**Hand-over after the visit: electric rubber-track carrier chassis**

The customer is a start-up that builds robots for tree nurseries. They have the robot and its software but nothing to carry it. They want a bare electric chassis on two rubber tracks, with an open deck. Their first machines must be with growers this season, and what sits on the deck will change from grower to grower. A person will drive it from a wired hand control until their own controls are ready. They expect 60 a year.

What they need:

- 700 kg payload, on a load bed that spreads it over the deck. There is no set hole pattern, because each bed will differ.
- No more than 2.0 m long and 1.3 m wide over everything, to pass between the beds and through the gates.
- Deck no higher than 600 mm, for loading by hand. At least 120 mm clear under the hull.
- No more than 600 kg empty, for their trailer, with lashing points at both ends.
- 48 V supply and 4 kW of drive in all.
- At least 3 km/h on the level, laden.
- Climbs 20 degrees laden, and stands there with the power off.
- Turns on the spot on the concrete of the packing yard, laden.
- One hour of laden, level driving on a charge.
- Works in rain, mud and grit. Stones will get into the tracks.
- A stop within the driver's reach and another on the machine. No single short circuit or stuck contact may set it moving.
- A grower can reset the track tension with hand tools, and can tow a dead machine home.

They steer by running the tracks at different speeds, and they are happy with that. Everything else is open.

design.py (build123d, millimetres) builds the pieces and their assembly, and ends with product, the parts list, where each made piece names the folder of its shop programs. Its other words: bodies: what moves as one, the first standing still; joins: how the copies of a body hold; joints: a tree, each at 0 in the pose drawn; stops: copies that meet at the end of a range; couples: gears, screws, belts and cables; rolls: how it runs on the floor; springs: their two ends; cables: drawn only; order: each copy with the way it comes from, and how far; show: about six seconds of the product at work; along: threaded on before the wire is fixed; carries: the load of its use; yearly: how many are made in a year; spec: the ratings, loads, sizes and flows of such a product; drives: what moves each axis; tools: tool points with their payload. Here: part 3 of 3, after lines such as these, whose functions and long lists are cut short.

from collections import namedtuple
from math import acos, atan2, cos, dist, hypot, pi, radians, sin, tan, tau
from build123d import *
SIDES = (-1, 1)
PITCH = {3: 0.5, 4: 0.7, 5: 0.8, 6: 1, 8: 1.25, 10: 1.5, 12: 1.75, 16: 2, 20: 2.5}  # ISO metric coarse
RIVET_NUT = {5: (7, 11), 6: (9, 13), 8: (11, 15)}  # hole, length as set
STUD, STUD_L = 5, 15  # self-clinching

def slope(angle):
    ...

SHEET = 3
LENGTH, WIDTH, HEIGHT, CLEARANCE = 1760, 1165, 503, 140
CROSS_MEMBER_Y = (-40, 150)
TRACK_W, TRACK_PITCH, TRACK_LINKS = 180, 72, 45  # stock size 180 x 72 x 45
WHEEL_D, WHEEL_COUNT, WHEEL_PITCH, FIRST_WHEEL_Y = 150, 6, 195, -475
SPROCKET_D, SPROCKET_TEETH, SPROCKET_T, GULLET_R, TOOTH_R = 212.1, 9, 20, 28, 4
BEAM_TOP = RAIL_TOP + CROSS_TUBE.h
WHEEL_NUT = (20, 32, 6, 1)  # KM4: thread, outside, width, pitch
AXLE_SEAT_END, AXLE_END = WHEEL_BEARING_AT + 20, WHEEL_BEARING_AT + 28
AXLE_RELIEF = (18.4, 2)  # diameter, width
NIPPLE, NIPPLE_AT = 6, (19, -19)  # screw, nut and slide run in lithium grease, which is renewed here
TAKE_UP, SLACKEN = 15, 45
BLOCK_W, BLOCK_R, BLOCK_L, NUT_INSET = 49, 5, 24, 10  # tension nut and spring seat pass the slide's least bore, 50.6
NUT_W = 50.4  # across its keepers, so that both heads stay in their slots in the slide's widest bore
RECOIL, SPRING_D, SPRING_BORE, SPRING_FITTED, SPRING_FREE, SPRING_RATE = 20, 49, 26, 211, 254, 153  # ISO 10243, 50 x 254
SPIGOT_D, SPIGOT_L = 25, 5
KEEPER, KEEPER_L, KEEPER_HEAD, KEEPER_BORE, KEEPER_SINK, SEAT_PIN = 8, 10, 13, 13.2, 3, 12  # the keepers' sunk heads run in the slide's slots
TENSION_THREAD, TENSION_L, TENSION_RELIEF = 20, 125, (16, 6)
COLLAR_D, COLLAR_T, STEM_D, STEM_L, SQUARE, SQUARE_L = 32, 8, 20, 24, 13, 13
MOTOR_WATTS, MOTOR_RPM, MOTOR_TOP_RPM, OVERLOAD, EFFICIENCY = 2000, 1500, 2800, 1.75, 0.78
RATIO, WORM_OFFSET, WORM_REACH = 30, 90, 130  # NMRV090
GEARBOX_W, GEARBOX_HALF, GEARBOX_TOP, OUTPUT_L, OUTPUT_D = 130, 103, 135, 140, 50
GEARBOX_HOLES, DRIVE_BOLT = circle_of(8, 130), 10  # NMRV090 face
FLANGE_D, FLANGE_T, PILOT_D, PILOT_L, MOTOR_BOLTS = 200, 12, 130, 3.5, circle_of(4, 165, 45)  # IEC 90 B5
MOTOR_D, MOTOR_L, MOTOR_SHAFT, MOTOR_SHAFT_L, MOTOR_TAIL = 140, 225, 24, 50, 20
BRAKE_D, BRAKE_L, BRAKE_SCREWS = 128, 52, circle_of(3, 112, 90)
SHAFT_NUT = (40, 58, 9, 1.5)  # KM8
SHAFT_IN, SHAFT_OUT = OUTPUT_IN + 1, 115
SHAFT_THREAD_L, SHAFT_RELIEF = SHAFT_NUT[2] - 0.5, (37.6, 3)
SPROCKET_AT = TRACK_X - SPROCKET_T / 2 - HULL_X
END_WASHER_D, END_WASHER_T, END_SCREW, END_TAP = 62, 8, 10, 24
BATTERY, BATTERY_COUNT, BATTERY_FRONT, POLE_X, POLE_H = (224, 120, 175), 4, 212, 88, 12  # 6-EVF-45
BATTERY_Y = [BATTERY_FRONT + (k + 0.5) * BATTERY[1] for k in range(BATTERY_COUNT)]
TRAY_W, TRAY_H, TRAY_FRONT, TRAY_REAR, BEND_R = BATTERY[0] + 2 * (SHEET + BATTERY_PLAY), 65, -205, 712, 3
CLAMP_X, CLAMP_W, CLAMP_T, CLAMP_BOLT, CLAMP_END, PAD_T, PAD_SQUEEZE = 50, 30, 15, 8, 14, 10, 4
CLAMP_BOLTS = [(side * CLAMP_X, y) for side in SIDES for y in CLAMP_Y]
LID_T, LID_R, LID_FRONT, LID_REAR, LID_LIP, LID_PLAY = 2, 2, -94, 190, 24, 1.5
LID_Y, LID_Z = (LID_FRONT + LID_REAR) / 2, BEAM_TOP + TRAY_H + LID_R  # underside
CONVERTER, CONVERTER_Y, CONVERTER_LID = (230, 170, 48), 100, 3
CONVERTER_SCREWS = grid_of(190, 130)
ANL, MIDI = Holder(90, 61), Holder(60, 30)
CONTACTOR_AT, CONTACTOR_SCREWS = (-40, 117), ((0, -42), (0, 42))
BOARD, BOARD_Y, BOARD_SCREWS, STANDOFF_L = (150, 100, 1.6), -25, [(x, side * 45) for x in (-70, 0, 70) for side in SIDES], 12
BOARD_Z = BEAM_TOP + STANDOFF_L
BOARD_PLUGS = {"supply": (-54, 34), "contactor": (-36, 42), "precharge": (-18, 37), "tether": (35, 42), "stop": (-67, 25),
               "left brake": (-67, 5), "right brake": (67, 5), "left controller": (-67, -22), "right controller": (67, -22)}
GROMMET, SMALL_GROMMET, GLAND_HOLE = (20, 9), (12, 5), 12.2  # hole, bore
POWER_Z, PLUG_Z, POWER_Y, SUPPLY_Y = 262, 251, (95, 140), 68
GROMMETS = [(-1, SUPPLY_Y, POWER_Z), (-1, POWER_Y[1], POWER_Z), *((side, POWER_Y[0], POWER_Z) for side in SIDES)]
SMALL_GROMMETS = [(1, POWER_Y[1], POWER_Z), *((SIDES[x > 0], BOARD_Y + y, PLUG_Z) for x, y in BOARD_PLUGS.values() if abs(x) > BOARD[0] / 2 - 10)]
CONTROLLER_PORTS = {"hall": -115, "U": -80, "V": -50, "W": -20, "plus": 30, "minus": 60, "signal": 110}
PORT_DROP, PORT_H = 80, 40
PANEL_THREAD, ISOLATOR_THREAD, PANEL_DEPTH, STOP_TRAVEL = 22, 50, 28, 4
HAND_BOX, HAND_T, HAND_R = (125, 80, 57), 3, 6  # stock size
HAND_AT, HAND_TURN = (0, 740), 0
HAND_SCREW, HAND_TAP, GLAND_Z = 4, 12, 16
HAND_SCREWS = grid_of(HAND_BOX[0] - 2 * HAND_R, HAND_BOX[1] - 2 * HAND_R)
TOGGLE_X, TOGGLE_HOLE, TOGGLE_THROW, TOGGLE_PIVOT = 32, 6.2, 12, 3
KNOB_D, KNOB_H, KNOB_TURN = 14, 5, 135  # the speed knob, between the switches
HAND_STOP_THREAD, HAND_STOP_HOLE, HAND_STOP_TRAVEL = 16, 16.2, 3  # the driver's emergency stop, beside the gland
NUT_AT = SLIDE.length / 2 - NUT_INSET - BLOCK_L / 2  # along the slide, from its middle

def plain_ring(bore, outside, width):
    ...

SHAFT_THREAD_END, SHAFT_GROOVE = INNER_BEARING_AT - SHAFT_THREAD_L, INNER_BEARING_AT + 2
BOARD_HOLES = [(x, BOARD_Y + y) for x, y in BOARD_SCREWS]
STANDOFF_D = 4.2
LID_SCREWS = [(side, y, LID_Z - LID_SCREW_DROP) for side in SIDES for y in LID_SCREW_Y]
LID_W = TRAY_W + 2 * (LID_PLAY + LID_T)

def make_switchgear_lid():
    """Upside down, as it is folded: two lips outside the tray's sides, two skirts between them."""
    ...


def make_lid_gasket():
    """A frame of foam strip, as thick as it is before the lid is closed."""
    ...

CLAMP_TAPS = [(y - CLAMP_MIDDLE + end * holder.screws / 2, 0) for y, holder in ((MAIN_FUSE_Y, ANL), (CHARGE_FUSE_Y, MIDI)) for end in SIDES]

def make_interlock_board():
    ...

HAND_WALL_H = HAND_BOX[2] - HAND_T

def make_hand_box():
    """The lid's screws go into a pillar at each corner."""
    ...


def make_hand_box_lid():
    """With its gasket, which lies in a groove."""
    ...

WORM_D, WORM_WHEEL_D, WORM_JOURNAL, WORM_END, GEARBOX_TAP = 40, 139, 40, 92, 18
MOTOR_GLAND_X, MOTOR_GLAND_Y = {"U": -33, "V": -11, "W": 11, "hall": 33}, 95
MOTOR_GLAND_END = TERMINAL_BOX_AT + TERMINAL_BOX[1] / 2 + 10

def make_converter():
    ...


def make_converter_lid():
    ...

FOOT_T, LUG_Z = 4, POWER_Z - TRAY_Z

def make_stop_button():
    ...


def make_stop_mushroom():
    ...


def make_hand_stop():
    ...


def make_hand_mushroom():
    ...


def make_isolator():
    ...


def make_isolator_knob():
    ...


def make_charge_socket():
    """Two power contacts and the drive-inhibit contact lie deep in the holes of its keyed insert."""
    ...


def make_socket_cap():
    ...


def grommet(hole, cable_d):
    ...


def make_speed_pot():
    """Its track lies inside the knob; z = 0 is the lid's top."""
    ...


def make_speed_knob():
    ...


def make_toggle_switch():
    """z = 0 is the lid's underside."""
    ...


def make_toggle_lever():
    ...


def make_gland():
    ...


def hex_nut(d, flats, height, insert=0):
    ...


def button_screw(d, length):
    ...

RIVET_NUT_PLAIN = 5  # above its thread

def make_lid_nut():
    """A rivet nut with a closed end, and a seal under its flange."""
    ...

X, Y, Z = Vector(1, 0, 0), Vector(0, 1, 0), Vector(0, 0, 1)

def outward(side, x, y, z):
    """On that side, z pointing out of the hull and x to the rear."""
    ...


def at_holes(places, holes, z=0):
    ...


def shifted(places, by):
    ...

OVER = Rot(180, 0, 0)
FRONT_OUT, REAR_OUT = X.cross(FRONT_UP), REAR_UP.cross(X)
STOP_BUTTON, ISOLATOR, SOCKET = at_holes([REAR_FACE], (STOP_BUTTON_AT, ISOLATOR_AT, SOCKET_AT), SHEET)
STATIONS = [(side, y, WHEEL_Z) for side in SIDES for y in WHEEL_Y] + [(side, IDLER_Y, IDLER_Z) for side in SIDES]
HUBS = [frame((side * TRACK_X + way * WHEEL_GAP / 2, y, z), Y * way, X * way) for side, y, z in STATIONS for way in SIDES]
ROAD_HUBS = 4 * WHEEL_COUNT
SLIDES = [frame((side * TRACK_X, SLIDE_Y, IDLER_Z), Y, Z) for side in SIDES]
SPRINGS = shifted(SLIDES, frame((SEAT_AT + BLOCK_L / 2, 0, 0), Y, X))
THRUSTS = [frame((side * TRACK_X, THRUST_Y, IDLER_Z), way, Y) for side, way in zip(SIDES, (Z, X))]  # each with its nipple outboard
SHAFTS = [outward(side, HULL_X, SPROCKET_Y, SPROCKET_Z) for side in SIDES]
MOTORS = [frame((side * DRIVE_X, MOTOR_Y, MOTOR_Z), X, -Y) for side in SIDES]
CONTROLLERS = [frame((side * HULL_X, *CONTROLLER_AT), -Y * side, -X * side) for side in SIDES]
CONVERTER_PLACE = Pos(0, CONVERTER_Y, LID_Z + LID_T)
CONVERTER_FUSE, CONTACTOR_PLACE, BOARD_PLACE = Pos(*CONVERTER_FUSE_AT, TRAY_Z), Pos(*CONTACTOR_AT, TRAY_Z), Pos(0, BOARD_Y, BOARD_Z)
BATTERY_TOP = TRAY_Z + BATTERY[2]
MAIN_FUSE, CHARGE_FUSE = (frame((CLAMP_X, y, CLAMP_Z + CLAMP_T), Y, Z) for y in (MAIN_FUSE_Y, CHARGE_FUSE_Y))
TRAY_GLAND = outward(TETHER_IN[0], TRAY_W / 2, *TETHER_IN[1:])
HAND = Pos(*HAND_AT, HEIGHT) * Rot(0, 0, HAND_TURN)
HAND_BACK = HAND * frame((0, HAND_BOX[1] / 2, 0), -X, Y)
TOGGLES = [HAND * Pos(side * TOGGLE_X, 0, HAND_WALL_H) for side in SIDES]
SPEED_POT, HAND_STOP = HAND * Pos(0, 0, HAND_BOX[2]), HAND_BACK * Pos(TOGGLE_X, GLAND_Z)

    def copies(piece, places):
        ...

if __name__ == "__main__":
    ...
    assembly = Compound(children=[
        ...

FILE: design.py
        *copies(plain_ring(3, STANDOFF_D, STANDOFF_L), [Pos(x, y, BEAM_TOP) for x, y in BOARD_HOLES]),  # Standoff
        BOARD_PLACE * make_interlock_board(),  # Interlock board-1
        *copies(button_screw(3, 8), at_holes([BOARD_PLACE], BOARD_SCREWS, BOARD[2])),  # Board screw
        *copies(grommet(*GROMMET), [outward(s, TRAY_W / 2 - SHEET, y, z) for s, y, z in GROMMETS]),  # Grommet
        *copies(grommet(*SMALL_GROMMET), [outward(s, TRAY_W / 2 - SHEET, y, z) for s, y, z in SMALL_GROMMETS]),  # Small grommet
        Pos(0, LID_Y, LID_Z + LID_T) * OVER * make_switchgear_lid(),  # Switchgear lid-1
        Pos(0, LID_Y, LID_Z) * make_lid_gasket(),  # Lid gasket-1
        *copies(make_lid_nut(), [outward(s, TRAY_W / 2, y, z) for s, y, z in LID_SCREWS]),  # Lid nut
        *copies(button_screw(5, 14), [outward(s, LID_W / 2, y, z) for s, y, z in LID_SCREWS]),  # Lid screw
        CONVERTER_PLACE * make_converter(),  # Converter-1
        CONVERTER_PLACE * Pos(0, 0, CONVERTER[2]) * make_converter_lid(),  # Converter lid-1
        *copies(button_screw(5, 8), shifted(at_holes([CONVERTER_PLACE], CONVERTER_SCREWS, -LID_T), OVER)),  # Converter screw
        STOP_BUTTON * make_stop_button(),  # Stop button-1
        STOP_BUTTON * make_stop_mushroom(),  # Stop mushroom-1
        ISOLATOR * make_isolator(),  # Isolator-1
        ISOLATOR * make_isolator_knob(),  # Isolator knob-1
        SOCKET * make_charge_socket(),  # Charge socket-1
        SOCKET * make_socket_cap(),  # Socket cap-1
        *copies(hex_nut(PANEL_THREAD, 27, 5), shifted([STOP_BUTTON, SOCKET], Pos(0, 0, -SHEET) * OVER)),  # Panel nut
        ISOLATOR * Pos(0, 0, -SHEET) * OVER * hex_nut(ISOLATOR_THREAD, 58, 7),  # Isolator nut-1
        HAND * make_hand_box(),  # Hand box-1
        HAND * Pos(0, 0, HAND_WALL_H) * make_hand_box_lid(),  # Hand box lid-1
        *copies(button_screw(HAND_SCREW, 12), at_holes([HAND], HAND_SCREWS, HAND_BOX[2])),  # Hand box screw
        *copies(make_gland(), [HAND_BACK * Pos(0, GLAND_Z), TRAY_GLAND]),  # Gland
        *copies(hex_nut(12, 17, 5), [HAND_BACK * Pos(0, GLAND_Z, -HAND_T) * OVER, TRAY_GLAND * Pos(0, 0, -SHEET) * OVER]),  # Gland nut
        *copies(make_toggle_switch(), TOGGLES),  # Toggle switch
        *copies(hex_nut(6, 8, 2), shifted(TOGGLES, Pos(0, 0, HAND_T)) + [SPEED_POT * Pos(0, 0, -HAND_T) * OVER]),  # Toggle nut
        *copies(make_toggle_lever(), shifted(TOGGLES, Pos(0, 0, HAND_T + TOGGLE_PIVOT))),  # Toggle lever
        SPEED_POT * make_speed_pot(),  # Speed pot-1
        SPEED_POT * make_speed_knob(),  # Speed knob-1
        HAND_STOP * make_hand_stop(),  # Hand stop-1
        HAND_STOP * make_hand_mushroom(),  # Hand mushroom-1
        HAND_STOP * Pos(0, 0, -HAND_T) * OVER * hex_nut(HAND_STOP_THREAD, 19, 3),  # Hand stop nut-1
    ])

# ---------------------------------------------------------------- product
BLACK, ZINC, BLACKENED = "#1c1d20 paint", "zinc steel", "blackened steel"
S235, S355, C45, IRON = "mild steel S235", "structural steel S355", "steel C45", "ductile iron"
HANDS = ("left", "right")


def each(piece, first, last=None):
    return [f"{piece}-{n}" for n in range(first, (last or first) + 1)]


def nth(piece, k, count=1):
    """The k-th set of that many copies."""
    return each(piece, k * count + 1, (k + 1) * count)


def thread(d, start, end, male=False, pitch=None):
    return {"male": male, "d": d, "pitch": pitch or PITCH[d], "from": list(start), "to": list(end)}


def made(material, finish, *names):
    return {name: {"folder": name.lower().replace(" ", "_"), "material": material, "finish": finish} for name in names}


def bought(what, finish=ZINC, **more):
    return {"bought": what, "finish": finish, **more}


GEARBOX = "worm gearbox NMRV090 30:1, input IEC 90 B5, hollow output 35"
MOTOR = "permanent-magnet traction motor 48 V 2 kW, 12.7 N m at 1500 rpm, 2800 rpm at most, with Hall sensors, IEC 90 B5"
BRAKE = "spring-applied brake 10 N m 24 V 25 W"
CONVERTER_UNIT = "DC-DC converter 48 V to 24 V 480 W, short-circuit proof"
STOP_UNIT = "emergency stop button 22 mm, latching, normally closed, 24 V 6 A"
ISOLATOR_UNIT = "battery isolator switch 48 V 200 A"
HAND_CASE = "die-cast aluminium case 125 x 80 x 57, IP66, with lid gasket"
TOGGLE = "toggle switch, two-pole, (on)-off-(on), spring return, 24 V 3 A, sealed to IP67 at lever and panel"
HAND_STOP_UNIT = "emergency stop button 16 mm, latching, two normally closed contacts, 24 V 3 A, front sealed to IP65"
POT_UNIT = "knob potentiometer 10 k, sealed, with panel seal, low knob"
SOCKET_UNIT = "charge socket 48 V 30 A, keyed, with touch-proof female contacts, a drive-inhibit contact and a captive cap"
pieces = {
    **made(S235, BLACK, "Floor", "Floor rail", "Floor tie", "Left front post", "Right front post", "Rear post", "Post", "Cross beam", "Outrigger", "Tray foot", "Drive plate",
           "Battery tray", "Front rail", "Rear rail", "Deck diagonal", "Side rail", "Inner rail", "Cross member", "Deck tie", "Centre bar", "Side beam", "Beam cap",
           "Outer hanger", "Inner hanger", "Tensioner housing", "Thrust plate", "Stop block", "Front plate", "Rear plate", "Axle beam", "Idler slide", "Battery clamp", "Switchgear lid", "Hub cap",
           "Beam sleeve", "Bulkhead", "Arm post"),
    **made(S355, BLACK, "Side wall", "Axle boss", "Idler boss", "Torque arm", "Lashing lug"),
    **made(IRON, BLACK, "Road wheel", "Idler disc", "Bearing housing"),
    **made(C45, BLACK, "Sprocket"),
    **made(C45, BLACKENED, "Sprocket shaft", "Sprocket hub", "Tension screw", "End washer", "Axle"),
    **made(S235, ZINC, "Spring seat", "Tension nut"),
    "Hand box": bought(HAND_CASE, "#e6e6e4 paint", material="aluminium A380", grams=280,
                       threads=[thread(HAND_SCREW, (x, y, HAND_WALL_H), (x, y, HAND_WALL_H - HAND_TAP)) for x, y in HAND_SCREWS]),
    "Hand box lid": bought(HAND_CASE, "#e6e6e4 paint", material="aluminium A380", grams=80),
    **made("FR4", "green plastic", "Interlock board"),
    "Track": bought(f"rubber track {TRACK_W} x {TRACK_PITCH} x {TRACK_LINKS}, with steel cores and cords", "#4a4c50 rubber", material="rubber NR", grams=29000),
    "Recoil spring": bought(f"die spring ISO 10243 50 x {SPRING_FREE}, extra heavy load, {SPRING_RATE} N/mm", "#c9a227 paint", material="spring steel", grams=1650),
    "Grease nipple": bought("grease nipple DIN 71412 A M6", grams=3, threads=[thread(NIPPLE, (0, 0, 0), (0, 0, -5.5), True)]),
    "Gearbox": bought(GEARBOX, "aluminium", material="aluminium A380", grams=7500,
                      threads=[thread(10, (x, y, s * GEARBOX_W / 2), (x, y, s * (GEARBOX_W / 2 - GEARBOX_TAP))) for x, y in GEARBOX_HOLES for s in SIDES]
                      + [thread(10, (-WORM_REACH, WORM_OFFSET + u, v), (FLANGE_T - WORM_REACH, WORM_OFFSET + u, v)) for u, v in MOTOR_BOLTS]),
    "Gearbox cover": bought("protective cover for the output of an NMRV090", "black plastic", material="PA6-GF30", grams=90),
    "Arm bush": bought("rubber-metal bush 16 x 40 x 25 / 28, steel sleeves", BLACKENED, grams=105),
    "Worm wheel": bought(GEARBOX, "bronze", grams=3900),
    "Worm": bought(GEARBOX, "steel", grams=1600),
    "Motor": bought(MOTOR, BLACK, grams=10500, threads=[thread(6, (x, y, MOTOR_L), (x, y, MOTOR_L - 14)) for x, y in BRAKE_SCREWS]),
    "Terminal lid": bought(MOTOR, "#8d9096 paint", grams=120),
    "Motor rotor": bought(MOTOR, "steel", grams=4200),
    "Brake": bought(BRAKE, BLACK, grams=2700),
    "Brake disc": bought(BRAKE, "steel", grams=350),
    "Battery": bought("sealed lead-acid battery 6-EVF-45, 12 V 45 Ah", "#8a8d92 plastic", material="ABS", grams=12800),
    "Controller": bought("four-quadrant brushless motor controller 48 V, 50 A continuous, 120 A peak, with field weakening, 100 V power stage, brake output and ready contact", "aluminium", material="aluminium 6063-T6", grams=2400),
    "Converter": bought(CONVERTER_UNIT, "#d6d9e8 paint", material="aluminium 6063-T6", grams=1700, threads=[thread(5, (x, y, 0), (x, y, 10)) for x, y in CONVERTER_SCREWS]),
    "Converter lid": bought(CONVERTER_UNIT, "#35767c paint", material="aluminium 6063-T6", grams=300),
    "Clamp pad": bought(f"self-adhesive closed-cell EPDM sponge strip {CLAMP_W} x {PAD_T}, firm, ASTM D1056 2A3", "black rubber", material="foam", grams=25),
    "Lid gasket": bought("self-adhesive closed-cell EPDM foam strip 10 x 3", "black rubber", material="foam", grams=5),
    "Bolt buffer": bought("rubber tubing 8 x 14", "black rubber", material="rubber EPDM", grams=21),
    "Main fuse": bought("ANL fuse holder with 150 A 80 V fuse", "black plastic", grams=130),
    "Branch fuse": bought("MIDI fuse holder with 30 A 70 V fuse", "black plastic", grams=45),
    "Contactor": bought("DC contactor 48 V 150 A, coil 24 V 8 W", "black plastic", grams=420),
    "Stop button": bought(STOP_UNIT, "black plastic", grams=45, threads=[thread(PANEL_THREAD, (0, 0, 0), (0, 0, -PANEL_DEPTH), True, 1.5)]),
    "Stop mushroom": bought(STOP_UNIT, "red plastic", grams=15),
    "Isolator": bought(ISOLATOR_UNIT, "black plastic", grams=150, threads=[thread(ISOLATOR_THREAD, (0, 0, 0), (0, 0, -PANEL_DEPTH), True, 1.5)]),
    "Isolator knob": bought(ISOLATOR_UNIT, "red plastic", grams=20),
    "Charge socket": bought(SOCKET_UNIT, "black plastic", grams=45, threads=[thread(PANEL_THREAD, (0, 0, 0), (0, 0, -PANEL_DEPTH), True, 1.5)]),
    "Socket cap": bought(SOCKET_UNIT, "black rubber", material="rubber EPDM", grams=5),
    "Hand stop": bought(HAND_STOP_UNIT, "black plastic", grams=14, threads=[thread(HAND_STOP_THREAD, (0, 0, 0), (0, 0, -PANEL_DEPTH), True, 1)]),
    "Hand mushroom": bought(HAND_STOP_UNIT, "red plastic", grams=4),
    "Hand stop nut": bought("panel nut M16 x 1", "black plastic", grams=1, threads=[thread(HAND_STOP_THREAD, (0, 0, 0), (0, 0, 3), pitch=1)]),
    "Speed pot": bought(POT_UNIT, "chrome", grams=3, threads=[thread(6, (0, 0, 0), (0, 0, -9), True, 0.75)]),
    "Speed knob": bought(POT_UNIT, "#d8d8d4 plastic", grams=1),
    "Panel nut": bought("panel nut M22 x 1.5", grams=8, threads=[thread(PANEL_THREAD, (0, 0, 0), (0, 0, 5), pitch=1.5)]),
    "Isolator nut": bought("panel nut M50 x 1.5", "black plastic", grams=9, threads=[thread(ISOLATOR_THREAD, (0, 0, 0), (0, 0, 7), pitch=1.5)]),
    "Toggle nut": bought("switch nut M6 x 0.75", "chrome", grams=0.5, threads=[thread(6, (0, 0, 0), (0, 0, 2), pitch=0.75)]),
    **{name: bought(f"sealing grommet {hole} x {bore} for 3 mm sheet", "black rubber", material="rubber EPDM", grams=grams)
       for name, (hole, bore), grams in (("Grommet", GROMMET, 2.5), ("Small grommet", SMALL_GROMMET, 1))},
    "Toggle switch": bought(TOGGLE, "#b5302c plastic", grams=5, threads=[thread(6, (0, 0, 0), (0, 0, 8), True, 0.75)]),
    "Toggle lever": bought(TOGGLE, "chrome", grams=1),
    "Gland": bought("GLAND M12", "light grey plastic"),
    "Gland nut": bought("gland locknut M12 x 1.5", "light grey plastic", grams=1, threads=[thread(12, (0, 0, 0), (0, 0, 5), pitch=1.5)]),
    "Stud": bought("self-clinching stud M5 x 15 for 3 mm sheet", grams=2.5, threads=[thread(STUD, (0, 0, SHEET), (0, 0, STUD_L), True)]),
    "Seat pin": bought("spring pin ISO 8752 12 x 60", BLACKENED, grams=34),

    **{name: bought(f"rivet nut M{d}, steel, knurled, small head", grams=grams, threads=[thread(d, (0, 0, -RIVET_NUT_PLAIN), (0, 0, -RIVET_NUT[d][1]))])
       for name, d, grams in (("Plate nut", 6, 4), ("Clamp nut", CLAMP_BOLT, 6))},
    "Lid nut": bought("rivet nut M5, steel, knurled, closed end, sealed head", grams=3, threads=[thread(5, (0, 0, LID_PLAY - RIVET_NUT_PLAIN), (0, 0, -RIVET_NUT[5][1] - 1.5))]),
    "Wheel bearing inner": bought("double-row ball bearing 3205-2RS 25 x 52 x 20.6", "steel", grams=55),
    "Wheel bearing outer": bought("double-row ball bearing 3205-2RS 25 x 52 x 20.6", "steel", grams=125),
    "Shaft bearing inner": bought("ball bearing 6208-2RS C3 40 x 80 x 18", "steel", grams=110),
    "Shaft bearing outer": bought("ball bearing 6208-2RS C3 40 x 80 x 18", "steel", grams=260),
    "Wheel seal": bought("shaft seal DIN 3760 30 x 45 x 7", "black rubber", material="rubber NBR", grams=9),
    "Seal ring": bought("inner ring IR 25 x 30 x 16, hardened and plunge-ground", "steel", material="bearing steel 100Cr6", grams=26),
    "Shaft seal": bought("shaft seal DIN 3760 50 x 80 x 8", "black rubber", material="rubber NBR", grams=32),
    "Wheel nut": bought("locknut KM4 M20 x 1", "steel", grams=19, threads=[thread(20, (0, 0, 0), (0, 0, WHEEL_NUT[2]), pitch=WHEEL_NUT[3])]),
    "Shaft nut": bought("locknut KM8 M40 x 1.5", "steel", grams=85, threads=[thread(40, (0, 0, 0), (0, 0, SHAFT_NUT[2]), pitch=SHAFT_NUT[3])]),
    "Gearbox key": bought("parallel key DIN 6885 A 10 x 8 x 80", "steel", grams=49),
    "Hub key": bought("parallel key DIN 6885 A 10 x 8 x 50", "steel", grams=30),
    **{name: bought(size) for name, size in {
        "Plate screw": "ISO7380 M6x16", "Beam nut": "ISO7040 M12", "Cap screw": "ISO7380 M4x12", "Sprocket bolt": "ISO4017 M10x35",
        "Motor bolt": "ISO4762 M10x25", "Brake screw": "ISO4762 M6x60", "Clamp bolt": "ISO4762 M8x200", "Stud nut": "ISO7040 M5", "Cover screw": "ISO7380 M10x16",
        "Fuse screw": "ISO7380 M5x10", "Standoff": "STANDOFF M3x12", "Board screw": "ISO7380 M3x8", "Lid screw": "ISO7380 M5x14", "Converter screw": "ISO7380 M5x8",
        "Hand box screw": "ISO7380 M4x12"}.items()},
    **{name: bought(size, BLACKENED) for name, size in {
        "Beam bolt": "ISO4017 M12x110", "Keeper screw": "ISO4762 M8x10", "Tension locknut": "ISO4035 M20", "Stop screw": "ISO4762 M10x20",
        "End screw": "ISO10642 M10x30", "Drive bolt": "ISO4762 M10x30", "Arm screw": "ISO4017 M10x25", "Arm bolt": "ISO4017 M16x55"}.items()},
}
pieces["Axle"]["threads"] = [thread(20, (0, 0, s * AXLE_END), (0, 0, s * (AXLE_SEAT_END + AXLE_RELIEF[1])), True, WHEEL_NUT[3]) for s in SIDES]
pieces["Sprocket shaft"]["threads"] = [thread(40, (0, 0, SHAFT_THREAD_END), (0, 0, SHAFT_GROOVE - SHAFT_RELIEF[1]), True, SHAFT_NUT[3]),
                                       thread(END_SCREW, (0, 0, SHAFT_OUT), (0, 0, SHAFT_OUT - END_TAP)), thread(END_SCREW, (0, 0, SHAFT_IN), (0, 0, SHAFT_IN + END_TAP))]
pieces["Tension screw"]["threads"] = [thread(20, (0, 0, -TENSION_L), (0, 0, -COLLAR_T - TENSION_RELIEF[1]), True), thread(STEM_D, (0, 0, STEM_L), (0, 0, 4), True)]
pieces["Battery clamp"]["threads"] = [thread(5, (*at, CLAMP_T), (*at, 0)) for at in CLAMP_TAPS]
pieces["Tension nut"]["threads"] = [thread(TENSION_THREAD, (BLOCK_L / 2, 0, 0), (-BLOCK_L / 2 - SPIGOT_L, 0, 0)),
                                    *(thread(KEEPER, (0, s * (NUT_W / 2 - KEEPER_SINK), 0), (0, s * TENSION_THREAD / 2, 0)) for s in SIDES)]

bodies, joints, couples, stops, springs, joins, drives = {"frame": []}, [], [], [], [], [], []
TORQUE = MOTOR_WATTS / (MOTOR_RPM * tau / 60) * RATIO * EFFICIENCY
WHEELS = each("Road wheel", 1, ROAD_HUBS) + each("Idler disc", 1, 4)


def join(how, these, those):
    joins.extend([a, b, how] for a in these for b in those)


def lock(these, those):
    join("glue", these, those)


def hinge(name, on, place, axis, members, **more):
    bodies[name] = members
    joints.append({"name": name, "type": "hinge", "on": on, "moves": name, "at": list(place.position), "axis": list(axis), **more})


for k, hand in enumerate(HANDS):
    def own(*names, count=1):
        return [copy for name in names for copy in nth(name, k, count)]

    hinge(f"{hand} sprocket", "frame", SHAFTS[k] * Pos(0, 0, SPROCKET_AT), X, own("Sprocket shaft", "Shaft nut", "Gearbox key", "Hub key", "Sprocket hub", "Sprocket", "Worm wheel")
          + own("Shaft bearing inner", "End washer", "End screw", count=2) + own("Sprocket bolt", count=6))
    hinge(f"{hand} rotor", "frame", MOTORS[k], Y, own("Motor rotor", "Worm", "Brake disc"))
    couples.append({"follows": f"{hand} rotor", "drive": f"{hand} sprocket", "ratio": RATIO, "between": own("Worm", "Worm wheel"), "unit": True})
    # The torques hold up to the motor's rated speed; from there to its top speed the power stays the same.
    drives.append({"joint": f"{hand} sprocket", "by": own("Motor", "Motor rotor"), "rated": int(TORQUE), "peak": int(OVERLOAD * TORQUE), "speed": 6 * MOTOR_TOP_RPM / RATIO, "brake": True})

    idler = 2 * WHEEL_COUNT + k
    bodies[f"{hand} nut"] = own("Tension nut") + own("Keeper screw", count=2)
    bodies[f"{hand} slide"] = (own("Idler slide", "Idler boss", "Spring seat", "Seat pin", "Recoil spring") + nth("Axle", idler)
                               + [copy for name in ("Seal ring", "Wheel bearing inner", "Wheel nut") for copy in nth(name, idler, 2)])
    along = {"type": "slide", "at": list((SLIDES[k] * Pos(NUT_AT, 0, 0)).position), "axis": list(Y)}
    joints += [{"name": f"{hand} tension", "on": "frame", "moves": f"{hand} nut", "range": [-TAKE_UP, SLACKEN], **along},
               {"name": f"{hand} recoil", "on": f"{hand} nut", "moves": f"{hand} slide", "range": [0, RECOIL], **along}]
    stops += [{"joint": f"{hand} tension", "at": at, "between": own("Idler slide", "Stop screw")} for at in (-TAKE_UP, SLACKEN)]
    stops += [{"joint": f"{hand} recoil", "at": at, "between": own("Idler slide") + nth("Keeper screw", 2 * k)} for at in (0, RECOIL)]
    springs.append({"copy": own("Recoil spring")[0], "from": [f"{hand} slide", list(SPRINGS[k].position)], "to": [f"{hand} nut", list((SPRINGS[k] * Pos(0, 0, SPRING_FITTED)).position)]})
    turn = 360 / PITCH[TENSION_THREAD]
    hinge(f"{hand} adjuster", "frame", THRUSTS[k], Y, own("Tension screw", "Tension locknut"), range=[-SLACKEN * turn, TAKE_UP * turn], holds_by=own("Tension locknut", "Thrust plate"))
    couples.append({"follows": f"{hand} tension", "drive": f"{hand} adjuster", "ratio": -1 / turn, "between": own("Tension nut", "Tension screw")})
    # The lever holds only its middle, to which its own spring returns it.
    hinge(f"{hand} switch", "frame", TOGGLES[k] * Pos(0, 0, HAND_T + TOGGLE_PIVOT), X.rotate(Axis.Z, HAND_TURN), own("Toggle lever"), range=[-TOGGLE_THROW, TOGGLE_THROW], holds_by=own("Toggle lever", "Toggle switch"))

    # MIG welds
    front_post = [f"{hand.title()} front post-1"]
    uprights = own("Post", count=3) + own("Drive plate", "Rear post") + front_post
    stubs = each("Cross beam", 1, 2) + own("Outrigger", count=3)
    join("weld", own("Floor rail"), ["Floor-1"] + each("Floor tie", 1, 2) + uprights + stubs + own("Side wall"))
    join("weld", own("Side wall"), uprights)
    join("weld", own("Inner rail"), ["Front rail-1", "Rear rail-1"] + each("Cross member", 1, 2) + own("Deck tie", count=3) + own("Post", count=3) + own("Drive plate"))
    join("weld", own("Side rail"), ["Rear rail-1"] + own("Deck diagonal") + own("Deck tie", count=3))
    join("weld", ["Front rail-1"], own("Deck diagonal") + front_post)
    join("weld", own("Rear post"), ["Rear rail-1"] + own("Drive plate"))
    join("weld", own("Side beam"), stubs + own("Beam cap", count=2) + own("Outer hanger", count=5) + own("Tensioner housing"))
    for hanger_copy, stub in zip(own("Inner hanger", count=5), (stubs[2], stubs[0], stubs[3], stubs[1], stubs[4])):
        join("weld", [hanger_copy], [stub])
    for post, beam in zip(own("Post", count=3)[1:], each("Cross beam", 1, 2)):
        join("weld", [post], [beam])
    join("weld", own("Tensioner housing"), own("Thrust plate", "Stop block"))
    join("weld", own("Arm post"), stubs[-1:])
    join("weld", own("Axle beam"), own("Axle boss", count=WHEEL_COUNT))
    join("weld", own("Idler slide"), own("Idler boss"))
    join("weld", own("Axle beam"), own("Beam sleeve", count=5))

    for part, screws in (("Tension nut", own("Keeper screw", count=2)), ("Stop block", own("Stop screw")), ("Sprocket shaft", own("End screw", count=2) + own("Shaft nut")),
                         ("Sprocket hub", own("Sprocket bolt", count=6)), ("Drive plate", own("Drive bolt", count=4)), ("Arm post", own("Arm bolt")),
                         ("Gearbox", own("Arm screw", "Motor bolt", count=4) + own("Cover screw", count=2)), ("Motor", own("Brake screw", count=3))):
        lock(own(part), screws)
    join("glue", own("Battery clamp"), own("Clamp pad"))
    join("press", own("Torque arm"), own("Arm bush"))
    join("press", own("Side wall"), own("Stud", count=4))
    join("crimp", front_post, nth("Plate nut", k, 2))
    join("crimp", own("Rear post"), nth("Plate nut", 3 - k, 2))
    join("press", own("Seat pin"), own("Spring seat"))
    join("press", own("Bearing housing"), own("Shaft seal"))
    join("press", own("Sprocket shaft"), own("Shaft bearing inner", count=2))

for n, wheel in enumerate(WHEELS):
    k = STATIONS[n // 2][0] > 0
    name = f"wheel {n + 1}" if n < ROAD_HUBS else f"idler {n - ROAD_HUBS + 1}"
    hinge(name, "frame" if n < ROAD_HUBS else f"{HANDS[k]} slide", HUBS[n], X, [wheel] + nth("Wheel seal", n) + nth("Wheel bearing outer", n) + nth("Hub cap", n) + nth("Cap screw", n, 3))
    couples.append({"follows": name, "drive": f"{HANDS[k]} sprocket", "between": [wheel, *nth("Sprocket", k)], "belt": nth("Track", k)[0]})
    join("press", [wheel], nth("Wheel seal", n) + nth("Wheel bearing outer", n))
    lock([wheel], nth("Cap screw", n, 3))
    lock(nth("Axle", n // 2), nth("Wheel nut", n))

hinge("isolator", "frame", ISOLATOR, REAR_OUT, ["Isolator knob-1"], range=[0, 90], holds_by=["Isolator knob-1", "Isolator-1"])
hinge("speed", "frame", SPEED_POT, Z, ["Speed knob-1"], range=[-KNOB_TURN, KNOB_TURN], holds_by=["Speed knob-1", "Speed pot-1"])
HAND_OUT = Y.rotate(Axis.Z, HAND_TURN)
for name, place, way, travel, unit in (("stop", STOP_BUTTON, REAR_OUT, STOP_TRAVEL, ["Stop mushroom-1", "Stop button-1"]), ("hand stop", HAND_STOP, HAND_OUT, HAND_STOP_TRAVEL, ["Hand mushroom-1", "Hand stop-1"])):
    bodies[f"{name} button"] = unit[:1]
    joints.append({"name": name, "type": "slide", "on": "frame", "moves": f"{name} button", "at": list(place.position), "axis": list(-way), "range": [0, travel], "holds_by": unit})

join("weld", ["Centre bar-1"], ["Rear rail-1", "Cross member-2"])
join("weld", ["Battery tray-1"], each("Cross beam", 1, 2) + ["Tray foot-1"] + each("Bulkhead", 1, 2))
join("weld", ["Tray foot-1"], ["Floor tie-2"])
join("weld", ["Front rail-1"], nth("Lashing lug", 0, 2))
join("weld", ["Rear rail-1"], nth("Lashing lug", 1, 2))
join("press", ["Battery tray-1"], each("Standoff", 1, len(BOARD_SCREWS)) + nth("Stud", 2, 4))
join("crimp", ["Battery tray-1"], each("Lid nut", 1, 4))
for n in range(len(CLAMP_BOLTS)):
    join("crimp", [("Cross beam-2", "Tray foot-1")[n % 2]], nth("Clamp nut", n))
    lock(nth("Clamp nut", n), nth("Clamp bolt", n))  # of low strength here, so that the rivet nuts stay fast when the batteries are changed
join("snap", ["Battery tray-1"], each("Grommet", 1, len(GROMMETS)) + each("Small grommet", 1, len(SMALL_GROMMETS)))
join("glue", ["Switchgear lid-1"], ["Lid gasket-1"])
join("rests", ["Hand box-1"], ["Centre bar-1"])


def put(names, way=Z, travel=100, **more):
    return {"put": names, "from": list(way), "travel": travel, **more}


def group(name, steps, way=Z, travel=100):
    return [{"group": name, "steps": steps}, put([f"@{name}"], way, travel)]


def wheel_steps(hubs):
    """Each wheel takes its seal and bearing on the press, goes onto its axle and seal ring, and is locked and capped."""
    steps = [put([copy for n in hubs if n % 2 == end for copy in nth("Seal ring", n)], X * way, 50) for end, way in enumerate(SIDES)]
    for n in hubs:
        out = X * SIDES[n % 2]
        steps += group(f"hub {n + 1}", [{"put": [WHEELS[n]]}, put(nth("Wheel bearing outer", n) + nth("Wheel bearing inner", n), out, 30), put(nth("Wheel seal", n), -out, 15)], out, 50)
    for end, way in enumerate(SIDES):
        for piece, count in (("Wheel nut", 1), ("Hub cap", 1), ("Cap screw", 3)):
            steps.append(put([copy for n in hubs if n % 2 == end for copy in nth(piece, n, count)], X * way, 25))
    return steps


order = [{"put": ["Floor-1"]}, put(["Left front post-1", "Right front post-1"] + each("Rear post", 1, 2), Z, 50), put(each("Floor rail", 1, 2)), put(each("Floor tie", 1, 2)),
         put(each("Cross beam", 1, 2) + each("Outrigger", 1, 6) + ["Tray foot-1"]), put(each("Post", 1, 6)),
         put(each("Drive plate", 1, 2), Z, 320), *(put(nth("Arm post", k), -X * side, 40) for k, side in enumerate(SIDES)),  # a jig in the drive plate's bore holds the post while it is welded
         *group("tray", [{"put": ["Battery tray-1"]}, put(each("Bulkhead", 1, 2), Z, 70), put(each("Standoff", 1, len(BOARD_SCREWS)) + nth("Stud", 2, 4), -Z, 20)]),
         *group("deck", [{"put": ["Front rail-1"]}, put(each("Inner rail", 1, 2)), put(each("Cross member", 1, 2)), put(["Rear rail-1"]), put(["Centre bar-1"]),
                         put(each("Deck tie", 1, 6)), put(each("Deck diagonal", 1, 2)), put(each("Side rail", 1, 2)),
                         put(nth("Lashing lug", 0, 2), -Y, 70), put(nth("Lashing lug", 1, 2), Y, 70)])]
for k, (side, hand) in enumerate(zip(SIDES, HANDS)):
    order += [*group(f"{hand} wall", [{"put": nth("Side wall", k)}, put(nth("Stud", k, 4), X * side, 20)], X * side, 300),
              *group(f"{hand} side frame", [{"put": nth("Side beam", k)}, put(nth("Beam cap", 2 * k), -Y), put(nth("Beam cap", 2 * k + 1), Y), put(nth("Outer hanger", k, 5), X * side),
                                            put(nth("Tensioner housing", k)), put(nth("Thrust plate", k) + nth("Stop block", k))], X * side, 200),
              put(nth("Inner hanger", k, 5), -Z, 50)]
# The hangers are welded with a dummy axle beam between them, 0.5 wide of size; the frame is then coated, and the rivet nuts are set.
order += [put(nth("Plate nut", 0, 4), FRONT_OUT, 20), put(nth("Plate nut", 1, 4), REAR_OUT, 20), put(each("Clamp nut", 1, 4), Z, 30),
          put(nth("Lid nut", 0, 2), -X, 20), put(nth("Lid nut", 1, 2), X, 20), put(each("Grease nipple", 1, 2), Y, 15)]
# The tension nut is held against its spring on the press while the keeper screws go in. Wheels are changed with the axle beam dropped, or the slide drawn out.
for k, (side, hand) in enumerate(zip(SIDES, HANDS)):
    out, idler = X * side, 2 * WHEEL_COUNT + k
    order += [*group(f"{hand} wheel set", [{"put": nth("Axle beam", k)}, put(nth("Axle boss", k, WHEEL_COUNT) + nth("Beam sleeve", k, 5), out, 90), put(nth("Axle", k, WHEEL_COUNT), out, 150),
                                           *wheel_steps(range(2 * WHEEL_COUNT * k, 2 * WHEEL_COUNT * (k + 1)))], -Z, 150),
              put(nth("Beam bolt", k, 5), out, 130), put(nth("Beam nut", k, 5), -out, 30),
              *group(f"{hand} tensioner", [{"put": nth("Idler slide", k)}, put(nth("Idler boss", k), out, 90), put(nth("Axle", idler), out, 150), put(nth("Spring seat", k), Y, 280), put(nth("Seat pin", k), out, 70),
                                           put(nth("Recoil spring", k), Y, 255), put(nth("Tension nut", k), Y, 50), put(nth("Keeper screw", 2 * k), X, 20), put(nth("Keeper screw", 2 * k + 1), -X, 20),
                                           put(nth("Tension screw", k), Y, 80), *wheel_steps((2 * idler, 2 * idler + 1))], -Y, 320),
              put(nth("Stop screw", k), Z, 30), put(nth("Tension locknut", k), Y, 40),
              put(nth("Controller", k), -out, 80), put(nth("Stud nut", k, 4), -out, 60)]
# The gear motor stands on a packer on the floor, bolted loosely to its post and with its keyway to the rear, while the shaft goes in.
for k, (side, hand) in enumerate(zip(SIDES, HANDS)):
    out = X * side
    order += [*group(f"{hand} gear motor", [{"put": nth("Gearbox", k) + nth("Worm wheel", k) + nth("Worm", k)}, put(nth("Motor", k) + nth("Terminal lid", k) + nth("Motor rotor", k), -Y, 70),
                                            put(nth("Motor bolt", k, 4), -Y, 30), put(nth("Brake", k) + nth("Brake disc", k), -Y, 40), put(nth("Brake screw", k, 3), -Y, 70),
                                            *group(f"{hand} arm", [{"put": nth("Torque arm", k)}, put(nth("Arm bush", k), out, 30)], out, 20), put(nth("Arm screw", k, 4), out, 30)], Z, 340),
              {"put": nth("Arm bolt", k), "path": [list(move) for move in (-out * 60, Z * 70, -Y * 600)]},
              *group(f"{hand} shaft unit", [{"put": nth("Sprocket shaft", k)}, put(nth("Shaft bearing inner", 2 * k + 1) + nth("Shaft bearing outer", 2 * k + 1), out, 90),
                                            put(nth("Hub key", k), Y, 20), put(nth("Bearing housing", k), -out, 320),
                                            put(nth("Shaft bearing inner", 2 * k) + nth("Shaft bearing outer", 2 * k), -out, 180), put(nth("Shaft nut", k), -out, 160), put(nth("Shaft seal", k), out, 60),
                                            put(nth("Gearbox key", k), Y, 20)], out, 450),
              put(nth("Drive bolt", k, 4), out, 100),
              put(nth("End washer", 2 * k + 1), -out, 15), put(nth("End screw", 2 * k + 1), -out, 40), put(nth("Gearbox cover", k), -out, 16), put(nth("Cover screw", k, 2), -out, 25),
              put(nth("Sprocket hub", k), out, 150), put(nth("Sprocket", k), out, 120), put(nth("Sprocket bolt", k, 6), out, 50), put(nth("End washer", 2 * k), out, 30), put(nth("End screw", 2 * k), out, 40),
              {"put": nth("Track", k), "in_place": "wound"}]  # the endless track is levered over the wheels with the idler drawn back
order += [*(put([f"{name}-{n}" for name, places in (("Grommet", GROMMETS), ("Small grommet", SMALL_GROMMETS)) for n, at in enumerate(places, 1) if at[0] == side], X * side, 15) for side in SIDES),
          put(["Gland-2"], X, 20), put(["Gland nut-2"], -X, 15),
          put(["Branch fuse-2", "Contactor-1", "Interlock board-1"], Z, 70), put(nth("Stud nut", 2, 4) + each("Board screw", 1, len(BOARD_SCREWS)), Z, 150),
          *group("lid", [{"put": ["Switchgear lid-1"]}, put(["Converter-1", "Converter lid-1"]), put(each("Converter screw", 1, 4), -Z, 20), put(["Lid gasket-1"], -Z, 30)], Z, 70),
          put(nth("Lid screw", 0, 2), -X, 15), put(nth("Lid screw", 1, 2), X, 15),
          *(put(nth("Battery", k), Y, 650) for k in range(BATTERY_COUNT)), put(each("Bolt buffer", 1, 4), Z, 280),
          *(step for k, hand in enumerate(HANDS) for step in group(f"{hand} clamp", [{"put": nth("Battery clamp", k)}, put(nth("Clamp pad", k), -Z, 10)], Z, 110)), put(each("Clamp bolt", 1, 4), Z, 300),
          put(["Main fuse-1", "Branch fuse-1"], Z, 100), put(each("Fuse screw", 1, 4), Z, 100),
          *group("rear panel", [{"put": ["Rear plate-1"]}, put(["Stop button-1", "Stop mushroom-1"], REAR_OUT, 50), put(["Isolator-1", "Isolator knob-1"], REAR_OUT, 50),
                                put(["Charge socket-1", "Socket cap-1"], REAR_OUT, 50), put(each("Panel nut", 1, 2) + ["Isolator nut-1"], -REAR_OUT, 40)], REAR_OUT, 60),
          put(nth("Plate screw", 1, 4), REAR_OUT, 20),
          put(["Front plate-1"], FRONT_OUT, 30), put(nth("Plate screw", 0, 4), FRONT_OUT, 20)]
order += group("hand box", [{"put": ["Hand box-1"]}, put(["Gland-1"], HAND_OUT, 20), put(["Gland nut-1"], -HAND_OUT, 15),
                            put(["Hand stop-1", "Hand mushroom-1"], HAND_OUT, 35), put(["Hand stop nut-1"], -HAND_OUT, 30),
                            *group("switches", [{"put": ["Hand box lid-1"]}, put(each("Toggle switch", 1, 2) + each("Toggle lever", 1, 2), -Z, 30), put(each("Toggle nut", 1, 2), Z, 30),
                                                put(["Speed pot-1", "Speed knob-1"], Z, 15), put(["Toggle nut-3"], -Z, 15)]),
                            put(each("Hand box screw", 1, 4), Z, 15)])


def cable(d, colour, *corners):
    """A cable in the frame through these corners, each rounded to SWEEP diameters or as much as there is room for."""
    p = [Vector(c) for c in corners]
    ways = [(b - a).normalized() for a, b in zip(p, p[1:])]
    through = [(p[0], ways[0])]
    for k, (before, after) in enumerate(zip(ways, ways[1:]), 1):
        room = min((p[k] - p[k - 1]).length * (0.98 if k == 1 else 0.49), (p[k + 1] - p[k]).length * (0.98 if k == len(p) - 2 else 0.49))
        back = min(room, SWEEP * d * slope(before.get_angle(after) / 2))
        through += [(p[k] - before * back, before), (p[k] + after * back, after)]
    return {"d": d, "finish": f"{colour} plastic", "through": [["frame", list(at), list(way)] for at, way in (*through, (p[-1], ways[-1]))]}


def spot(place, x=0, y=0, z=0):
    return (place * Pos(x, y, z)).position


def plug(name):
    return spot(BOARD_PLACE, *BOARD_PLUGS[name], PLUG_Z - BOARD_Z)


def through_grommet(side, name):
    """Straight in through the tray's side, to a plug at the board's edge."""
    return (side * (TRAY_W / 2 + 55), plug(name).Y, PLUG_Z), plug(name)


def behind(place, x, y):
    """Away from a terminal on the back of a part in the rear plate."""
    return spot(place, x, y, -PANEL_DEPTH), spot(place, x, y, -PANEL_DEPTH - 30)


def tether_coil():
    """The spare length of the tether, hanging in loose turns beside the switchgear box."""
    for step in range(56):
        t = step * pi / 4
        r, swing = 56 + 14 * sin(0.41 * t), 0.8 * sin(0.13 * t)
        yield Vector(222 + 18 * sin(0.31 * t), -75 + 25 * sin(0.23 * t), 320 + 30 * sin(0.17 * t)) + Vector(cos(swing), sin(swing), 0) * r * sin(t) - Vector(0, 0.4, 0.9) * r * cos(t)


# 48 V: four batteries in series, through the 150 A fuse beside the plus pole, the isolator and the contactor to both controllers, on 25 mm2. Each controller is set to
#   draw 50 A at most, drives its motor's three phases on 10 mm2 (41 A rated, 72 A peak) and reads its Hall sensors at 5 V. Laden, level travel takes 20 to 40 A in all:
#   one to two hours on a charge. The capped charge socket has a 30 A fuse of its own at the pole. Neither pole is tied to the frame. The rear plate's leads unplug or
#   unbolt there for a battery change. Lugs, pole bolts, their insulating boots, cable ties and the fuse holders' clip-on covers are left off
# 24 V: the converter, fed behind the isolator by a 30 A fuse, gives the interlock board 2.6 A. Its 2 x 2.5 mm2 lead and XT60 plug bear all of its 20 A, up to the board's 4 A fuse.
# Stop chain: rear stop button, the charge socket's inhibit contact, a 1 A fuse, then out and back through the tether and the hand box's stop button. While it is whole, a relay
#   precharges the controllers through 10 ohms; when both report ready, their contacts in series pull in the contactor (0.35 A). An open chain, or a fault in either
#   controller, drops the contactor and both brakes, and the open chain also ends the precharge. Cut off at top speed, the motors raise the bus to 75 V, which the controllers bear.
# Driving: one pole of a toggle switch signals forward or reverse at 24 V, and the other closes a core of its own to 0 V through the hand stop's second contact. Only both
#   together pull in that side's run relay, so no single short or welded contact drives. The knob sets both controllers' speed, 0 to 5 V.
# Brakes (1 A each): a controller lifts its brake, by a relay, once its motor holds torque. When the switch is let go it ramps down at 1 m/s2, and sets the brake at standstill.
# The thin cables have two to eight cores, the tether twelve, and end in keyed plugs on the board.
SWEEP, MAIN, PHASE, SIGNAL, TETHER, WIRE = 8, 9, 7, 5, 5, 3
POLE_Z, POLE_R = BATTERY_TOP + 7, 9
PLUS, MINUS = Vector(POLE_X, BATTERY_Y[-1], POLE_Z), Vector(POLE_X, BATTERY_Y[0], POLE_Z)
MAIN_OUT, MAIN_IN, CHARGE_IN, CHARGE_OUT, BRANCH_IN, BRANCH_OUT = (spot(place, end * holder.studs / 2, 0, LUG_Z)
                                                                   for place, holder in ((MAIN_FUSE, ANL), (CHARGE_FUSE, MIDI), (CONVERTER_FUSE, MIDI)) for end in SIDES)
SWITCHED, UNSWITCHED = (Vector(CONTACTOR_AT[0], y, POWER_Z) for y in POWER_Y)
CONVERTER_OUT, CONVERTER_IN = (spot(CONVERTER_PLACE, s * (CONVERTER[0] / 2 + 6), 20, CONVERTER[2] / 2) for s in SIDES)
ISOLATOR_IN, ISOLATOR_OUT = (spot(ISOLATOR, s * ISOLATOR_THREAD / 2, 0, 6 - PANEL_DEPTH) for s in SIDES)
GLAND_IN, GLAND_OUT = (spot(HAND_BACK, 0, GLAND_Z, z) for z in (-22, 86))  # the tether turns down behind the rear rail
cables = [cable(MAIN, "black", (x, a + POLE_R, POLE_Z), (x, b - POLE_R, POLE_Z)) for x, a, b in zip((-POLE_X, POLE_X, -POLE_X), BATTERY_Y, BATTERY_Y[1:])]
cables += [
    cable(MAIN, "red", PLUS - Y * POLE_R, (POLE_X + 6, MAIN_IN.Y + 22, MAIN_IN.Z - 8), MAIN_IN + X * 4),
    cable(MAIN, "red", MAIN_OUT + X * 4, MAIN_OUT + X * 77, (130, ISOLATOR_IN.Y - 25, 450), ISOLATOR_IN + X * 60, ISOLATOR_IN),
    cable(MAIN, "red", ISOLATOR_OUT, ISOLATOR_OUT - X * 60, (-150, 720, 460), (-265, 560, 482), (-300, 430, 470), (-310, 330, 420), (-300, 190, 330), (-190, UNSWITCHED.Y, POWER_Z), UNSWITCHED - X * 4),
    cable(SIGNAL, "red", UNSWITCHED + X * 4, BRANCH_IN - X * 4),
    cable(SIGNAL, "red", BRANCH_OUT + X * 4, (160, BRANCH_OUT.Y, POWER_Z), (160, CONVERTER_IN.Y, CONVERTER_IN.Z), CONVERTER_IN),
    cable(SIGNAL, "red", (POLE_X, PLUS.Y, BATTERY_TOP + POLE_H), (POLE_X, CHARGE_IN.Y, CHARGE_IN.Z), CHARGE_IN + X * 4),
    cable(SIGNAL, "black", MINUS + X * POLE_R, (135, MINUS.Y, POLE_Z), (135, 200, POLE_Z), (165, CONVERTER_IN.Y + 8, CONVERTER_IN.Z + 3), CONVERTER_IN + (0, 8, 3)),
    cable(SIGNAL, "red", *behind(SOCKET, 5, 3), (105, 700, CHARGE_OUT.Z), (CHARGE_OUT.X, 700, CHARGE_OUT.Z + 4), CHARGE_OUT + Y * 4),
    cable(SIGNAL, "black", *behind(SOCKET, -5, 3), (106, 680, POLE_Z + 4), (106, MINUS.Y + 60, POLE_Z), MINUS + (4, 8, 0)),
    cable(MAIN, "grey", CONVERTER_OUT, CONVERTER_OUT - X * 60, (CONVERTER_OUT.X - 60, SUPPLY_Y, POWER_Z), (plug("supply").X, SUPPLY_Y, POWER_Z), plug("supply")),
    cable(WIRE, "red", BRANCH_OUT - Y * 4, BRANCH_OUT - Y * 22, (35, 95, POWER_Z + 18), plug("precharge") + (2.5, 40, 0), plug("precharge") + X * 2.5),
    cable(WIRE, "red", SWITCHED - Y * 4, SWITCHED - Y * 22, plug("precharge") + (-2.5, 40, 0), plug("precharge") - X * 2.5),
    cable(WIRE, "grey", spot(CONTACTOR_PLACE, 18, -35, 8), spot(CONTACTOR_PLACE, 18, -50, 8), plug("contactor") + Y * 28, plug("contactor")),
    cable(SIGNAL, "grey", *behind(STOP_BUTTON, 4, 0), (-126, 715, 243), (-126, 200, 243), (-172, 50, 243), *through_grommet(-1, "stop")),
    cable(SIGNAL, "grey", *behind(STOP_BUTTON, -4, 0), (-90, 730, 320), (90, 730, 320), *behind(SOCKET, 0, -5)[::-1]),
    cable(TETHER, "#4aa0d0", GLAND_IN, GLAND_OUT, GLAND_OUT - Z * 81, (0, 120, 438), (20, -200, 345), (110, -150, 315), *tether_coil(),
          (215, -130, 330), (245, -110, 450), (262, -40, 450), (275, 40, 450), (200, 60, 320), spot(TRAY_GLAND, z=70), (plug("tether").X, SUPPLY_Y, PLUG_Z), plug("tether")),
    *(cable(2, "white", GLAND_IN, spot(HAND_BACK, 0, GLAND_Z, -36), spot(toggle, 0, 0, -28), spot(toggle, 0, 0, -15)) for toggle in TOGGLES),
    cable(2, "green", GLAND_IN, spot(SPEED_POT, 0, 0, GLAND_Z - HAND_BOX[2]), spot(SPEED_POT, 0, 0, -9)),
    *(cable(2, "white", GLAND_IN, spot(HAND_BACK, 0, GLAND_Z - 6, -reach), spot(HAND_STOP, x, -5, -reach), spot(HAND_STOP, x, -5, -PANEL_DEPTH)) for x, reach in ((-3, 44), (3, 50))),
]
for k, (side, hand) in enumerate(zip(SIDES, HANDS)):
    def to_port(name, reach=70):
        at = spot(CONTROLLERS[k], CONTROLLER_PORTS[name], -PORT_DROP, PORT_H)
        return at - X * side * reach, at

    for name, x in MOTOR_GLAND_X.items():
        gland = spot(MOTORS[k], x, MOTOR_GLAND_Y, MOTOR_GLAND_END)
        colour = {"U": "yellow", "V": "green", "W": "blue", "hall": "black"}[name]
        cables.append(cable(SIGNAL if name == "hall" else PHASE, colour, gland, gland - Y * 40, gland + (0, -112, -28), *to_port(name)))
    brake = spot(MOTORS[k], 0, -BRAKE_D / 2, MOTOR_L + BRAKE_L / 2)
    cables += [cable(MAIN, "red", SWITCHED + X * side * 4, SWITCHED + (side * 165 - SWITCHED.X, 0, 0), *to_port("plus")),
               cable(MAIN, "black", MINUS - Y * POLE_R, MINUS - Y * (75 if side > 0 else 130), (side * 175, 140, 385), *to_port("minus")),
               cable(SIGNAL, "black", brake, brake - Z * 70, (side * 205, 20, 248), *through_grommet(side, f"{hand} brake")),
               cable(SIGNAL, "grey", *to_port("signal", 40)[::-1], (side * 240, plug(f"{hand} controller").Y, PLUG_Z), plug(f"{hand} controller"))]

LAP = TRACK_PITCH * SPROCKET_TEETH
show, turns = [], [0, 0]
for ways in ((1, 1), (1, -1), (-1, -1)):
    turns = [was + way for was, way in zip(turns, ways)]
    show += [{"move": {f"{hand} switch": way * TOGGLE_THROW for hand, way in zip(HANDS, ways)}, "seconds": 0.4},
             {"move": {"roll": LAP * sum(turns) / 2, **{f"{hand} sprocket": 360 * n for hand, n in zip(HANDS, turns)}}, "seconds": 2}]
show.append({"move": {f"{hand} switch": 0 for hand in HANDS}, "seconds": 0.4})

product = {
    "name": "Rubber-track carrier chassis 1760",
    "yearly": 60,
    "pieces": pieces, "bodies": bodies, "joins": joins, "joints": joints, "stops": stops, "springs": springs, "couples": couples, "drives": drives, "cables": cables, "order": order,
    "rolls": {"along": [0, -1, 0], "wheels": []},
    "tools": [{"on": "Cross member-1", "at": [0, CROSS_MEMBER_Y[0], HEIGHT], "payload_kg": 700}],
    "carries": [{"on": each("Inner rail", 1, 2), "newtons": 6870}],
    "show": show,
    "spec": {"size": [WIDTH, LENGTH, None], "grams": 489000, "volts": 48, "watts": 2 * MOTOR_WATTS},  # 503 high to the deck, without the loose hand box
}
